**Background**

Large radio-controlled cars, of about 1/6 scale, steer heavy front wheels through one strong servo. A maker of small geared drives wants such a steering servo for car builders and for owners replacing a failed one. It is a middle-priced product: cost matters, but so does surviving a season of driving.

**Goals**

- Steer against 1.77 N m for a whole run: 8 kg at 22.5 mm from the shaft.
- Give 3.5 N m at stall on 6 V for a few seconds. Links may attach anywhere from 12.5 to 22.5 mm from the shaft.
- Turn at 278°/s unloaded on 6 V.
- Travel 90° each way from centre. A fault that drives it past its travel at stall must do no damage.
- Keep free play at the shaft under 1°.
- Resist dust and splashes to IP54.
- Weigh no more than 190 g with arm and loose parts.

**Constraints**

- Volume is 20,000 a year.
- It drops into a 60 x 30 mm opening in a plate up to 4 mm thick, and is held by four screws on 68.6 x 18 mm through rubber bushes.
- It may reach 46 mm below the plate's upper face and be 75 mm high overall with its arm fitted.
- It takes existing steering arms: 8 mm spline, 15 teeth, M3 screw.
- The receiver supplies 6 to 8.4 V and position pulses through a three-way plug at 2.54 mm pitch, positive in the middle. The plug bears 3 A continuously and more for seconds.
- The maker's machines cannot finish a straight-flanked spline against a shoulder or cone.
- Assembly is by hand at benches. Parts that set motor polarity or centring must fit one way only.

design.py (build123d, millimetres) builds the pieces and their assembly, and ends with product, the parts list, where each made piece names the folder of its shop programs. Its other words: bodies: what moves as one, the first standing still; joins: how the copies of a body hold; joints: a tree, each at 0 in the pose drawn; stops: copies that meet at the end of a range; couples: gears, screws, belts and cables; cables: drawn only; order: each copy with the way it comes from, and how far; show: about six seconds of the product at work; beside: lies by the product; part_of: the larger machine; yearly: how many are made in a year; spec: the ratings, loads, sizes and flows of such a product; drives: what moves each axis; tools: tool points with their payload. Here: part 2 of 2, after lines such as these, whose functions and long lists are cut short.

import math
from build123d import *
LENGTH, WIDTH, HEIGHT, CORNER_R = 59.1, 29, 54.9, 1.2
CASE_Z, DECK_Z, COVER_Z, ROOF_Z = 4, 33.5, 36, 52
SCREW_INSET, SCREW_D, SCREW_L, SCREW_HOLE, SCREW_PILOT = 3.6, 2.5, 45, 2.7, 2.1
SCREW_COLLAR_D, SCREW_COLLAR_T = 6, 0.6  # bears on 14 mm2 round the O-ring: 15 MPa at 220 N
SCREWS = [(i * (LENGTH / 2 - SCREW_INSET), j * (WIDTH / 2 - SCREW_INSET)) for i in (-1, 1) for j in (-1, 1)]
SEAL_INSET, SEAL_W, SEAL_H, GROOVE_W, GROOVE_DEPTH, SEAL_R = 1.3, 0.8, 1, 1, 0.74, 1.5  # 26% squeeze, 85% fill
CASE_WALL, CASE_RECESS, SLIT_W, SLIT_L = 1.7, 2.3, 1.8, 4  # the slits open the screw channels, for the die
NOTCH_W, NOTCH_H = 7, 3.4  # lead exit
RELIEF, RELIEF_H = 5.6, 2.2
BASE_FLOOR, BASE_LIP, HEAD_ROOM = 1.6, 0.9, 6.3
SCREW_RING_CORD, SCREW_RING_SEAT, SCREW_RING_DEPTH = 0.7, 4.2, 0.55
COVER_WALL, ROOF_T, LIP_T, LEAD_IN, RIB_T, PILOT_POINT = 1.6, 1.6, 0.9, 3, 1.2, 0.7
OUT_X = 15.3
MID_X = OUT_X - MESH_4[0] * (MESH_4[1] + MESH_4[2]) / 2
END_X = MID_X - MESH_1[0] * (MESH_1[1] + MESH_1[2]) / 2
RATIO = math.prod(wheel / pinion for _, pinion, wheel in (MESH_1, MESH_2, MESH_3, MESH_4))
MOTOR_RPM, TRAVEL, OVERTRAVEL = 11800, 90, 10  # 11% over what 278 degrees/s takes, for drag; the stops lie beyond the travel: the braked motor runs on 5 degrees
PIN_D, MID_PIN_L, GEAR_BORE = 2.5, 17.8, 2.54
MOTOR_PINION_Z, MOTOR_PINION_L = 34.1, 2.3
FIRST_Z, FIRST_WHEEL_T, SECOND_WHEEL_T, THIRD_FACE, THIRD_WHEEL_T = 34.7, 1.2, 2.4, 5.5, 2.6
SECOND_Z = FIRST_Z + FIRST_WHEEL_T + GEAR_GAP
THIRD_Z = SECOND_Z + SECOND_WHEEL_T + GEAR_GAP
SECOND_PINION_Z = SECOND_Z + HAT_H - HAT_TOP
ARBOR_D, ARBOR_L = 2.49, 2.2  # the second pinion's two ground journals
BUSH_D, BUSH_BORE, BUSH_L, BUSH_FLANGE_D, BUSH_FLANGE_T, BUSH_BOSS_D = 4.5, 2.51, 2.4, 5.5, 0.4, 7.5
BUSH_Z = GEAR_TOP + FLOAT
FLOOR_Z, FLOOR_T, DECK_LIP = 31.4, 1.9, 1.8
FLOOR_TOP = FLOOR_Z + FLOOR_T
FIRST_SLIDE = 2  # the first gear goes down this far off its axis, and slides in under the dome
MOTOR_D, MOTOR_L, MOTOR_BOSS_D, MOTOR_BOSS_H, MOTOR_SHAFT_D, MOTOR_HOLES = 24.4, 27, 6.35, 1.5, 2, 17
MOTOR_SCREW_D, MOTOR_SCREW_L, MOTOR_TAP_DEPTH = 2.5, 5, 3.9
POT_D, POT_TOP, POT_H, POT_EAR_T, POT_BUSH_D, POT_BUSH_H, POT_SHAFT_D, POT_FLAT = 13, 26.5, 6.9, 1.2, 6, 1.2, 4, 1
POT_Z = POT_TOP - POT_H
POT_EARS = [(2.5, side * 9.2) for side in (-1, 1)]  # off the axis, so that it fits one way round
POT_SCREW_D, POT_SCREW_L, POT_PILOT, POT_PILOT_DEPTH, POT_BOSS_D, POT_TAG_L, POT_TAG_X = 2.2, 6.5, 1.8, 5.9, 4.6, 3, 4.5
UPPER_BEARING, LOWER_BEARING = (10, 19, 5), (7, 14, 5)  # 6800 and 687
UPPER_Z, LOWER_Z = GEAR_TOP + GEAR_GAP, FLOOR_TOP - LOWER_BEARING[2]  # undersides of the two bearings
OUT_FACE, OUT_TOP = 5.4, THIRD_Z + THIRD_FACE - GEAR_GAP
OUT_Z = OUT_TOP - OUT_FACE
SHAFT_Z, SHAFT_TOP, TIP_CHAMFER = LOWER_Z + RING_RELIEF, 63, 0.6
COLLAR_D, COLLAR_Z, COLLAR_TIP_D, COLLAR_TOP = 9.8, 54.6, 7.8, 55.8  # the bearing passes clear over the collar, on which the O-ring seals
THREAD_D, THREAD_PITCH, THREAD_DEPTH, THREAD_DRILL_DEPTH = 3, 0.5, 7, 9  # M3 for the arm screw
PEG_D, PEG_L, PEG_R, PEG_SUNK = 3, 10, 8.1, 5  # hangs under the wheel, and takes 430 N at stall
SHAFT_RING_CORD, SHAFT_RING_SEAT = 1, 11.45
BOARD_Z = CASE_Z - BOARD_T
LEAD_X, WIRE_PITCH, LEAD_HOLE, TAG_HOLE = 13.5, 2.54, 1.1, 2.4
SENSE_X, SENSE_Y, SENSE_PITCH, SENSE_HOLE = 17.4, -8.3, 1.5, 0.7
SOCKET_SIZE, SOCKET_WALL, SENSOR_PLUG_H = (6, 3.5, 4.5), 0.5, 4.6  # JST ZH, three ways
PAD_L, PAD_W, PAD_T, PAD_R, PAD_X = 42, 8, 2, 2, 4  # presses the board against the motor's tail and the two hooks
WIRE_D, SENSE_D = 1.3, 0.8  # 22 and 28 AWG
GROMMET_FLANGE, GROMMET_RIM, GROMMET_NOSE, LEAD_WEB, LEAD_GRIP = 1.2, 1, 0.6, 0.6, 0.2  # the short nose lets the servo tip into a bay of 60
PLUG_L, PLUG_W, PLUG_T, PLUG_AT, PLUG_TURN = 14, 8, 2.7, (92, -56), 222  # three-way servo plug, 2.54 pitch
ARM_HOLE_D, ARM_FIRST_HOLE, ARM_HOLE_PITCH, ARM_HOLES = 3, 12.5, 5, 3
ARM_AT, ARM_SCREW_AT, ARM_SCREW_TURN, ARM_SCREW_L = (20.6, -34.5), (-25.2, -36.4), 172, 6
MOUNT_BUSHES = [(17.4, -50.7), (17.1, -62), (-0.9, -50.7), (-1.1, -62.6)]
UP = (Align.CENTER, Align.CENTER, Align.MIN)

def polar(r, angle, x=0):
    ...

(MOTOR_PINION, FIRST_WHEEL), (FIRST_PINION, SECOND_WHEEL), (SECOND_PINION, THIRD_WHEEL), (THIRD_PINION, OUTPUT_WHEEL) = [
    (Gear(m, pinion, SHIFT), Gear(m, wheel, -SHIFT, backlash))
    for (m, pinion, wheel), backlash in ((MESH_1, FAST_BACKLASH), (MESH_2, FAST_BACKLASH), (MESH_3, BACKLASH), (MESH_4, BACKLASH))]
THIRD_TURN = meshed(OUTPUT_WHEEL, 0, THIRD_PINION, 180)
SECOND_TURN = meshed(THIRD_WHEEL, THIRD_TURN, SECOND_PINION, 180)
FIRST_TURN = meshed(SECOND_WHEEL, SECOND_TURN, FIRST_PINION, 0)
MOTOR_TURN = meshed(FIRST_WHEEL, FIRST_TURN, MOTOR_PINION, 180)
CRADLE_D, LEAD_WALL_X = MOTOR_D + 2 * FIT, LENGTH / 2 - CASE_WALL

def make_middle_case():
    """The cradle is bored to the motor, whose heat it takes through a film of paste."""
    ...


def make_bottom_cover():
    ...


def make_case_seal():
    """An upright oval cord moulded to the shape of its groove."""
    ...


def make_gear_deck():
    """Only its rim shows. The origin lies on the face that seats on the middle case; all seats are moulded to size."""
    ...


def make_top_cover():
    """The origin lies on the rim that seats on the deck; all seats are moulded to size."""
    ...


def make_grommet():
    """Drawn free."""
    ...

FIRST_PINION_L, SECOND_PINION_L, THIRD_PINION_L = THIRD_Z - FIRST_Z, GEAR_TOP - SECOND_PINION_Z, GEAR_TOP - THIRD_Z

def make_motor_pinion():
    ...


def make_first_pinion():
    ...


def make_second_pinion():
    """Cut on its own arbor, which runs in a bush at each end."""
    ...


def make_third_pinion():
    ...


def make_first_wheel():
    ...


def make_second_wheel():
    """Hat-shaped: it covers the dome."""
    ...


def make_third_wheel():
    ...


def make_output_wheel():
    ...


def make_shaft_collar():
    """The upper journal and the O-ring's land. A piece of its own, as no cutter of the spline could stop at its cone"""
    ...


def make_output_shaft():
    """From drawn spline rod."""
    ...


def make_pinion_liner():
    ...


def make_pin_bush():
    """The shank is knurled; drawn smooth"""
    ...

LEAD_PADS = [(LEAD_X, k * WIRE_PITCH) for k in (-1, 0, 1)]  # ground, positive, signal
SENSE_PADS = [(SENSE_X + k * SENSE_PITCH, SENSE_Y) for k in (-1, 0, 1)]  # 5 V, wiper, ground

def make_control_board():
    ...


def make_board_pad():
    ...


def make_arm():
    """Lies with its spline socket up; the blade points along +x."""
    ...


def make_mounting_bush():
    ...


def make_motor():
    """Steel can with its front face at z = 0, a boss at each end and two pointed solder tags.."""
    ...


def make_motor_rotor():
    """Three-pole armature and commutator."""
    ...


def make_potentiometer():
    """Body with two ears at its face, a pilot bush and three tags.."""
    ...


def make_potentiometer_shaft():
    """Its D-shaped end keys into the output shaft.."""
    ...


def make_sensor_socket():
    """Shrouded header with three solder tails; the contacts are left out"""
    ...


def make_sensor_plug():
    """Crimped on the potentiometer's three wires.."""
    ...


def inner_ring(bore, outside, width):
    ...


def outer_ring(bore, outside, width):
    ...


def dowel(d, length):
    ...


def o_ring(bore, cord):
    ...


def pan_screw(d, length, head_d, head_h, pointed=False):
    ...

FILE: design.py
def make_case_screw():
    """Thread-forming, with a collar under its pan head."""
    with BuildPart() as screw:
        add(pan_screw(SCREW_D, SCREW_L, 4.8, 2.07, pointed=True))
        Cylinder(SCREW_COLLAR_D / 2, SCREW_COLLAR_T / 2, align=UP)
        with Locations((0, 0, SCREW_COLLAR_T / 2)):
            Cone(SCREW_COLLAR_D / 2, SCREW_COLLAR_D / 2 - SCREW_COLLAR_T, SCREW_COLLAR_T / 2, align=UP)
    return screw.part


def make_plug():
    """Three sockets at 2.54 pitch, keyed by two bevelled edges; the lead enters at x = 0."""
    with BuildPart() as plug:
        Box(PLUG_L, PLUG_W, PLUG_T, align=(Align.MIN, Align.CENTER, Align.MIN))
        chamfer(plug.edges().filter_by(Axis.X).group_by(Axis.Z)[0], 0.6)
        with Locations((PLUG_L, 0, PLUG_T)):
            Box(1.3 * PLUG_L, PLUG_W, 0.3, mode=Mode.SUBTRACT)
        with Locations([(PLUG_L, k * WIRE_PITCH, PLUG_T / 2) for k in (-1, 0, 1)]):
            Box(PLUG_L, 1.1, 1.1, mode=Mode.SUBTRACT)
    return plug.part


if __name__ == "__main__":
    def at(x, z, turn=0, y=0):
        return Location((x, y, z), (0, 0, turn))

    def hanging(x, z, y=0):
        return Location((x, y, z), (180, 0, 0))

    bush, seal, mounting_bush = make_pin_bush(), make_case_seal(), make_mounting_bush()
    case_screw = make_case_screw()
    pot_screw = pan_screw(POT_SCREW_D, POT_SCREW_L, 4.2, 1.83, pointed=True)
    motor_screw = pan_screw(MOTOR_SCREW_D, MOTOR_SCREW_L, 5, 2.1)
    screw_ring = o_ring(SCREW_D, SCREW_RING_CORD)
    arm_screw_head = 5.6
    lean = math.atan((arm_screw_head - THREAD_D) / 2 / (ARM_SCREW_L - 0.12 * THREAD_D))
    arm_screw_place = Pos(*ARM_SCREW_AT, arm_screw_head / 2 * math.cos(lean)) * Rot(0, 0, ARM_SCREW_TURN) * Rot(0, 90 - math.degrees(lean), 0)

    assembly = Compound(children=[
        at(0, CASE_Z) * make_middle_case(),  # Middle case-1
        at(0, 0) * make_bottom_cover(),  # Bottom cover-1
        at(0, DECK_Z) * make_gear_deck(),  # Gear deck-1
        at(0, COVER_Z) * make_top_cover(),  # Top cover-1
        *[at(0, z) * seal for z in (CASE_Z - GROOVE_DEPTH / 2, DECK_Z + GROOVE_DEPTH / 2, COVER_Z - GROOVE_DEPTH / 2)],  # Case seal
        *[hanging(x, RELIEF_H, y) * case_screw for x, y in SCREWS],  # Case screw
        *[at(x, RELIEF_H + SCREW_RING_DEPTH / 2, y=y) * screw_ring for x, y in SCREWS],  # Screw O-ring
        at(END_X, FLOOR_Z) * make_motor(),  # Motor-1
        at(END_X, FLOOR_Z) * make_motor_rotor(),  # Motor rotor-1
        *[at(END_X, FLOOR_TOP, y=k * MOTOR_HOLES / 2) * motor_screw for k in (-1, 1)],  # Motor screw
        at(END_X, MOTOR_PINION_Z, MOTOR_TURN) * make_motor_pinion(),  # Motor pinion-1
        at(MID_X, FIRST_Z, FIRST_TURN) * make_first_wheel(),  # First wheel-1
        at(MID_X, FIRST_Z, FIRST_TURN) * make_first_pinion(),  # First pinion-1
        at(END_X, SECOND_Z, SECOND_TURN) * make_second_wheel(),  # Second wheel-1
        at(END_X, SECOND_PINION_Z - ARBOR_L, SECOND_TURN) * make_second_pinion(),  # Second pinion-1
        at(MID_X, THIRD_Z + THIRD_FACE, THIRD_TURN) * make_third_wheel(),  # Third wheel-1
        at(MID_X, THIRD_Z, THIRD_TURN) * make_third_pinion(),  # Third pinion-1
        at(MID_X, THIRD_Z) * make_pinion_liner(),  # Pinion liner-1
        at(OUT_X, OUT_Z) * make_output_wheel(),  # Output wheel-1
        at(OUT_X, SHAFT_Z) * make_output_shaft(),  # Output shaft-1
        at(OUT_X, OUT_TOP) * make_shaft_collar(),  # Shaft collar-1
        at(OUT_X + PEG_R, OUT_Z + PEG_SUNK - PEG_L) * dowel(PEG_D, PEG_L),  # Stop peg-1
        at(MID_X, FIRST_Z - BUSH_L) * dowel(PIN_D, MID_PIN_L),  # Middle pin-1
        *[place * bush for place in (hanging(MID_X, FIRST_Z), at(MID_X, BUSH_Z), at(END_X, BUSH_Z), hanging(END_X, SECOND_PINION_Z))],  # Pin bush
        at(OUT_X, UPPER_Z) * inner_ring(*UPPER_BEARING),  # Upper bearing inner ring-1
        at(OUT_X, UPPER_Z) * outer_ring(*UPPER_BEARING),  # Upper bearing outer ring-1
        at(OUT_X, LOWER_Z) * inner_ring(*LOWER_BEARING),  # Lower bearing inner ring-1
        at(OUT_X, LOWER_Z) * outer_ring(*LOWER_BEARING),  # Lower bearing outer ring-1
        at(OUT_X, HEIGHT - LIP_T - 0.55 * SHAFT_RING_CORD) * o_ring(COLLAR_D - 0.3, SHAFT_RING_CORD),  # Shaft O-ring-1
        at(OUT_X, POT_Z) * make_potentiometer(),  # Potentiometer-1
        at(OUT_X, POT_Z) * make_potentiometer_shaft(),  # Potentiometer shaft-1
        *[hanging(OUT_X + x, POT_TOP - POT_EAR_T, y) * pot_screw for x, y in POT_EARS],  # Potentiometer screw
        at(0, BOARD_Z) * make_control_board(),  # Control board-1
        at(SENSE_X, CASE_Z, y=SENSE_Y) * make_sensor_socket(),  # Sensor socket-1
        at(SENSE_X, CASE_Z + SOCKET_SIZE[2] / 3, y=SENSE_Y) * make_sensor_plug(),  # Sensor plug-1
        at(PAD_X, BASE_FLOOR) * make_board_pad(),  # Board pad-1
        at((LENGTH - CASE_WALL) / 2, CASE_Z) * make_grommet(),  # Grommet-1
        at(PLUG_AT[0], 0, PLUG_TURN, PLUG_AT[1]) * make_plug(),  # Plug-1
        at(ARM_AT[0], 0, 180, ARM_AT[1]) * make_arm(),  # Arm-1
        arm_screw_place * pan_screw(THREAD_D, ARM_SCREW_L, arm_screw_head, 2.4),  # Arm screw-1
        *[at(x, 0, y=y) * mounting_bush for x, y in MOUNT_BUSHES],  # Mounting bush
    ])


# ---------------------------------------------------------------- Product
NYLON = {"material": "PA6-GF30", "finish": "#26272a plastic"}
BRASS = {"material": "brass C360", "finish": "brass"}
STEEL = {"material": "alloy steel 42CrMo4", "finish": "steel"}  # bar bought quenched and tempered to 30 HRC
HARD = {"material": "case-hardening steel 16MnCr5", "finish": "blackened steel"}
BRONZE = {"material": "phosphor bronze", "finish": "bronze"}
RUBBER = {"material": "rubber NBR", "finish": "black rubber"}
MOTOR = f"brushed DC motor {MOTOR_D} x {MOTOR_L}, 6 V, {MOTOR_RPM} rpm, stall 27.8 mN m at 5.8 A, knurled shaft"
POT = "servo potentiometer 5 kohm linear, 13 mm, 220 degrees, D shaft, with wires"
UPPER, LOWER = "ball bearing 6800ZZ 10 x 19 x 5", "ball bearing 687ZZ 7 x 14 x 5"
GREASE = "0.8 g of synthetic gear grease with PTFE, NLGI 2, in all: on teeth, pin, journals, bores and the shaft's O-ring"
PASTE = "0.2 g of heat-sink paste, 1 W/m K, between the motor's can and the cradle"
RETAINER = "anaerobic retaining compound"
SEALANT = "neutral-cure silicone, which bonds the lead into the grommet and seals the notch"
ABOVE, BELOW = [0, 0, 1], [0, 0, -1]
EXIT_Z, SENSOR_PLUG_TOP = CASE_Z + NOTCH_H / 2, CASE_Z + SOCKET_SIZE[2] / 3 + SENSOR_PLUG_H
REACH, RATED, STALL = ARM_FIRST_HOLE + (ARM_HOLES - 1) * ARM_HOLE_PITCH, 1.77, 3.5
LEAD_WAY = [(48, 2, 6.2, 16, 15, 0.05), (72.5, 11.2, 3, 20, 25, 0.1), (98, 18, 2, 0, 35), (115, 16, 2, 0, 35), (148, 18, 1.5, 0, 30),
            (162, 3, 0.6, -105), (135, -22, 0.6, -142)]  # x, y, z, heading, roll, fall


def copies(name, count):
    return [f"{name}-{k + 1}" for k in range(count)]


def put(names, way=ABOVE, travel=20, **more):
    return {"put": names if isinstance(names, list) else [names], "from": way, "travel": travel, **more}


def group(name, first, *steps):
    return {"group": name, "steps": [{"put": first}, *steps]}


def hinge(name, body, x, z, **more):
    return {"name": name, "type": "hinge", "on": "frame", "moves": body, "at": [x, 0, z], "axis": [0, 0, 1], **more}


def lead_wire(k, colour):
    """One core of the flat lead, from its pad through the grommet and along the floor to the plug."""
    def core(x, y, z, heading, roll=0, fall=0, pitch=WIRE_D):
        across, rise = polar(k * pitch, -roll)
        aside = polar(across, heading + 90)
        return ["frame", [x + aside[0], y + aside[1], z + rise], [*polar(1, heading), -fall]]

    x, y = LEAD_PADS[k + 1]
    bend, nose = 3.1 * WIRE_D, LENGTH / 2 + GROMMET_NOSE
    return {"d": WIRE_D, "finish": colour, "through": [
        ["frame", [x, y, CASE_Z], ABOVE], ["frame", [x + bend, 0.8 * y, CASE_Z + bend], [1, 0, 0]],
        core(LEAD_WALL_X - GROMMET_FLANGE, 0, EXIT_Z, 0), core(nose + 2, 0, EXIT_Z, 0),
        *[core(*spot) for spot in LEAD_WAY], core(*PLUG_AT, PLUG_T / 2, PLUG_TURN, pitch=WIRE_PITCH)]}


def sense_wire(k, colour):
    """From a tag of the potentiometer to its plug, in a loop that lets the plug reach out of the case's mouth."""
    x, z, bend, (pad_x, pad_y) = OUT_X + POT_TAG_X, POT_Z - POT_TAG_L, 3.5 * SENSE_D, SENSE_PADS[k + 1]
    y = k * WIRE_PITCH
    return {"d": SENSE_D, "finish": colour, "through": [
        ["frame", [x, y, z], BELOW], ["frame", [x - bend, y, z - bend], [-1, 0, 0]], ["frame", [x - 4 * bend, y, z], [-1, 0, 0.6]],
        ["frame", [x - 5.5 * bend - k, y / 2 - 4, z + 2], [0, -1, 0]], ["frame", [x - 4 * bend, pad_y - k * SENSE_D, z + k], [1, 0, -0.3]],
        ["frame", [pad_x, pad_y, SENSOR_PLUG_TOP], BELOW]]}


product = {
    "name": "Large-scale steering servo",
    "yearly": 20000,
    "part_of": "radio-controlled car",  # whose receiver feeds and commands it
    "pieces": {
        "Top cover": {"folder": "top_cover", **NYLON},
        "Gear deck": {"folder": "gear_deck", **NYLON},
        "Bottom cover": {"folder": "bottom_cover", **NYLON},
        "Arm": {"folder": "arm", **NYLON},
        "Middle case": {"folder": "middle_case", "material": "aluminium 6063-T6", "finish": "aluminium"},
        "Output shaft": {"folder": "output_shaft", **BRASS},
        "Shaft collar": {"folder": "shaft_collar", **BRASS},
        "Output wheel": {"folder": "output_wheel", **HARD},
        "Third pinion": {"folder": "third_pinion", **HARD},
        "Pinion liner": {"folder": "pinion_liner", **BRONZE},
        "Third wheel": {"folder": "third_wheel", **HARD},
        "Second pinion": {"folder": "second_pinion", **HARD},
        "Second wheel": {"folder": "second_wheel", **STEEL},
        "First pinion": {"folder": "first_pinion", **STEEL},
        "First wheel": {"folder": "first_wheel", "material": "aluminium 7075-T6", "finish": "aluminium"},
        "Motor pinion": {"folder": "motor_pinion", **BRASS},
        "Pin bush": {"folder": "pin_bush", **BRONZE},
        "Case seal": {"folder": "case_seal", **RUBBER},
        "Grommet": {"folder": "grommet", **RUBBER},
        "Mounting bush": {"folder": "mounting_bush", **RUBBER},
        "Board pad": {"folder": "board_pad", "material": "foam", "finish": "dark grey foam"},
        "Control board": {"folder": "control_board", "material": "FR4", "finish": "green plastic"},
        "Motor": {"bought": MOTOR, "finish": "zinc steel", "grams": 28, "threads": [
            {"male": False, "d": MOTOR_SCREW_D, "pitch": 0.45, "from": [0, k * MOTOR_HOLES / 2, 0], "to": [0, k * MOTOR_HOLES / 2, -MOTOR_TAP_DEPTH]} for k in (-1, 1)]},
        "Motor rotor": {"bought": MOTOR, "finish": "steel", "grams": 12},
        "Potentiometer": {"bought": POT, "finish": "blue plastic", "grams": 1.8},
        "Potentiometer shaft": {"bought": POT, "finish": "brass", "grams": 1.2},
        "Sensor socket": {"bought": "header JST B3B-ZR, three ways, 1.5 mm", "finish": "white plastic", "grams": 0.1},
        "Sensor plug": {"bought": "keyed plug JST ZHR-3, three ways, 1.5 mm", "finish": "white plastic", "grams": 0.1},
        "Upper bearing inner ring": {"bought": UPPER, "finish": "steel", "grams": 1.6},
        "Upper bearing outer ring": {"bought": UPPER, "finish": "steel", "grams": 3.6},
        "Lower bearing inner ring": {"bought": LOWER, "finish": "steel", "grams": 0.9},
        "Lower bearing outer ring": {"bought": LOWER, "finish": "steel", "grams": 2},
        "Middle pin": {"bought": "hardened and ground needle roller DIN 5402-3 2.5 x 17.8", "material": "bearing steel 100Cr6", "finish": "steel"},
        "Stop peg": {"bought": "hardened and ground dowel pin ISO 8734 3 x 10", "material": "bearing steel 100Cr6", "finish": "steel"},
        "Case screw": {"bought": "thread-forming pan screw with collar, for plastics, 2.5 x 45, black zinc", "material": "bolt steel 23MnB4", "finish": "black zinc steel",
                       "threads": [{"male": True, "d": SCREW_D, "pitch": -1.12, "from": [0, 0, -LEAD_IN], "to": [0, 0, -SCREW_L]}]},
        "Potentiometer screw": {"bought": "TAPPING 2.2x6.5"},
        "Motor screw": {"bought": "ISO7045 M2.5x5 with locking patch"},
        "Arm screw": {"bought": "ISO7045 M3x6 with locking patch", "finish": "nickel"},
        "Screw O-ring": {"bought": "ORING 2.5x0.7", **RUBBER},
        "Shaft O-ring": {"bought": "ORING 9.5x1", **RUBBER},
        "Plug": {"bought": "supply lead 22 AWG with three-way servo connector, 2.54 mm, DC power 6 to 8.4 V and signal", "finish": "black plastic", "grams": 0.7},  # the plug alone; its three cores are the cables
    },
    "bodies": {
        "frame": ["Middle case-1"],
        "output": ["Output shaft-1", "Shaft collar-1", "Output wheel-1", "Stop peg-1", "Upper bearing inner ring-1", "Lower bearing inner ring-1", "Potentiometer shaft-1"],
        "third gear": ["Third pinion-1", "Third wheel-1", "Pinion liner-1"],
        "second gear": ["Second pinion-1", "Second wheel-1"],
        "first gear": ["First pinion-1", "First wheel-1"],
        "rotor": ["Motor rotor-1", "Motor pinion-1"],
    },
    "joins": [
        ["Motor pinion-1", "Motor rotor-1", "press"], ["First pinion-1", "First wheel-1", "press"],
        ["Second pinion-1", "Second wheel-1", "press"], ["Third pinion-1", "Third wheel-1", "press"],
        ["Pinion liner-1", "Third pinion-1", "press"], ["Output shaft-1", "Output wheel-1", "press"],
        ["Stop peg-1", "Output wheel-1", "press"], ["Shaft collar-1", "Output shaft-1", "glue"],
        ["Pin bush-1", "Gear deck-1", "press"], ["Pin bush-4", "Gear deck-1", "press"],
        ["Pin bush-2", "Top cover-1", "press"], ["Pin bush-3", "Top cover-1", "press"],
        ["Upper bearing outer ring-1", "Top cover-1", "press"], ["Lower bearing outer ring-1", "Gear deck-1", "press"],
        ["Sensor socket-1", "Control board-1", "solder"], ["Sensor plug-1", "Sensor socket-1", "press"],
        ["Control board-1", "Motor-1", "solder"], ["Board pad-1", "Bottom cover-1", "glue"],  # the pad is self-adhesive
    ],
    "joints": [
        hinge("output", "output", OUT_X, UPPER_Z, range=[-TRAVEL, TRAVEL]),
        hinge("third gear", "third gear", MID_X, THIRD_Z + THIRD_PINION_L / 2),
        hinge("second gear", "second gear", END_X, SECOND_PINION_Z + SECOND_PINION_L / 2),
        hinge("first gear", "first gear", MID_X, FIRST_Z + FIRST_PINION_L / 2),
        hinge("rotor", "rotor", END_X, FLOOR_Z),
    ],
    "stops": [{"joint": "output", "at": end, "between": ["Stop peg-1", "Gear deck-1"]} for end in (-TRAVEL - OVERTRAVEL, TRAVEL + OVERTRAVEL)],
    "couples": [
        {"follows": "third gear", "drive": "output", "ratio": -OUTPUT_WHEEL.teeth / THIRD_PINION.teeth, "between": ["Third pinion-1", "Output wheel-1"]},
        {"follows": "second gear", "drive": "third gear", "ratio": -THIRD_WHEEL.teeth / SECOND_PINION.teeth, "between": ["Second pinion-1", "Third wheel-1"]},
        {"follows": "first gear", "drive": "second gear", "ratio": -SECOND_WHEEL.teeth / FIRST_PINION.teeth, "between": ["First pinion-1", "Second wheel-1"]},
        {"follows": "rotor", "drive": "first gear", "ratio": -FIRST_WHEEL.teeth / MOTOR_PINION.teeth, "between": ["Motor pinion-1", "First wheel-1"]},
    ],
    # Peak: 6 V over 1.03 ohm of motor and 0.08 of lead, bridge and shunt could drive 5.4 A; the board's limit of 4.9 A gives 23.5 mN m;
    # x 229 x 0.9 a greased mesh = 3.5 N m at stall.
    # Rated: holding it takes 1.6 A at most, and swinging it to and fro 1.9 A rms: 3.7 W, which warm the winding by 60 K through the case.
    "drives": [{"joint": "output", "by": ["Motor-1", "Motor rotor-1"], "rated": RATED, "peak": STALL, "speed": round(MOTOR_RPM * 360 / 60 / RATIO), "brake": False}],
    "tools": [{"on": "Output shaft-1", "at": [OUT_X + REACH, 0, SHAFT_TOP], "payload_kg": 8}],
    # Rails: VBAT 6 to 8.4 V from the receiver, by the lead's red and black cores to J1; 2.5 A under the rated load, 4.9 A at stall, for seconds.
    #        5 V, 10 mA, from the regulator U2, for the microcontroller U1 and the potentiometer.
    # Motor: H-bridge Q1 to Q4, gated by U1 (the high sides through Q5 and Q6); its two tags are soldered into the board at M1.
    #        U1's comparator ends each pulse when the shunt R11 reaches the 4.9 A that R13 and R14 set, so stall is 3.5 N m on 8.4 V too.
    #        U1 lets go after a long stall, or when the thermistor R10 passes 70 C; its firmware is loaded at TP1 and TP2
    # Potentiometer: three wires and a keyed plug to the socket J2; the wiper goes to an analogue input of U1.
    # Command: the lead's orange core to J1, through a series resistor to U1. No brake or stop button: without pulses the bridge is off.
    "cables": [lead_wire(-1, "black rubber"), lead_wire(0, "#d8242c plastic"), lead_wire(1, "#e8553a plastic"),
               sense_wire(-1, "red plastic"), sense_wire(0, "white plastic"), sense_wire(1, "black plastic")],
    "order": [
        {"put": ["Gear deck-1"]}, put(["Pin bush-1", "Pin bush-4"]),
        put(["Lower bearing outer ring-1", "Lower bearing inner ring-1"]),  # each bearing is pressed by its outer ring, with the moulding on an anvil
        group("motor", ["Motor-1", "Motor rotor-1"], put("Motor pinion-1")), put("@motor", BELOW), put(copies("Motor screw", 2)),
        put(["Potentiometer-1", "Potentiometer shaft-1"], BELOW, 25), put(copies("Potentiometer screw", 2), BELOW),  # it comes with its wires and plug
        put("Case seal-2", BELOW, 40), put("Middle case-1", BELOW, 40, apply=PASTE),
        group("first gear", ["First wheel-1"], put("First pinion-1")), {"put": ["@first gear"], "path": [[FIRST_SLIDE, 0, 0], [0, 0, 20]], "apply": GREASE},
        put("Middle pin-1", travel=25, apply=GREASE),
        group("second gear", ["Second wheel-1"], put("Second pinion-1")), put("@second gear", apply=GREASE),
        group("output", ["Output wheel-1"], put("Output shaft-1"), put("Stop peg-1", BELOW, apply=RETAINER), put("Shaft collar-1", apply=RETAINER)),  # which seals the spline too
        put("@output", apply=GREASE),
        group("third gear", ["Third pinion-1"], put("Pinion liner-1", BELOW), put("Third wheel-1", apply=RETAINER)), put("@third gear", apply=GREASE),
        put("Case seal-3", travel=30),
        group("top cover", ["Top cover-1"], put(["Pin bush-2", "Pin bush-3"], BELOW), put("Shaft O-ring-1", BELOW, apply=GREASE),
              put(["Upper bearing outer ring-1", "Upper bearing inner ring-1"], BELOW)), put("@top cover", travel=30),
        put("Grommet-1", BELOW, apply=SEALANT),  # it comes on the lead, which is soldered to the board at the bench
        group("board", ["Control board-1"], put("Sensor socket-1"), put("Sensor plug-1")), put("@board", BELOW),  # then the motor's tags are soldered, from outside
        group("bottom cover", ["Bottom cover-1"], put("Board pad-1"), put("Case seal-1")), put("@bottom cover", BELOW),
        put(copies("Screw O-ring", 4), BELOW), put(copies("Case screw", 4), BELOW, 50),  # crosswise, to 0.15 N m
        put("Plug-1"), put(["Arm-1", "Arm screw-1", *copies("Mounting bush", 4)]),
    ],
    "beside": ["Arm-1", "Arm screw-1", *copies("Mounting bush", 4)],
    "show": [{"move": {"output": 45}, "seconds": 0.8}, {"move": {"output": -45}, "seconds": 1.2}, {"move": {"output": TRAVEL}, "seconds": 1.4},
             {"move": {"output": -TRAVEL}, "seconds": 1.8}, {"move": {"output": 0}, "seconds": 1}],
    "spec": {
        "grams": 150,
        "volts": 6, "ip": 54,
        "loads": [{"joint": "output", "newton_metres": STALL},
                  {"on": "Output shaft-1", "newtons": round(1000 * STALL / ARM_FIRST_HOLE), "way": [0, 1, 0], "at": [OUT_X, 0, SHAFT_TOP]}],  # the link's pull at the inner hole
    },
}
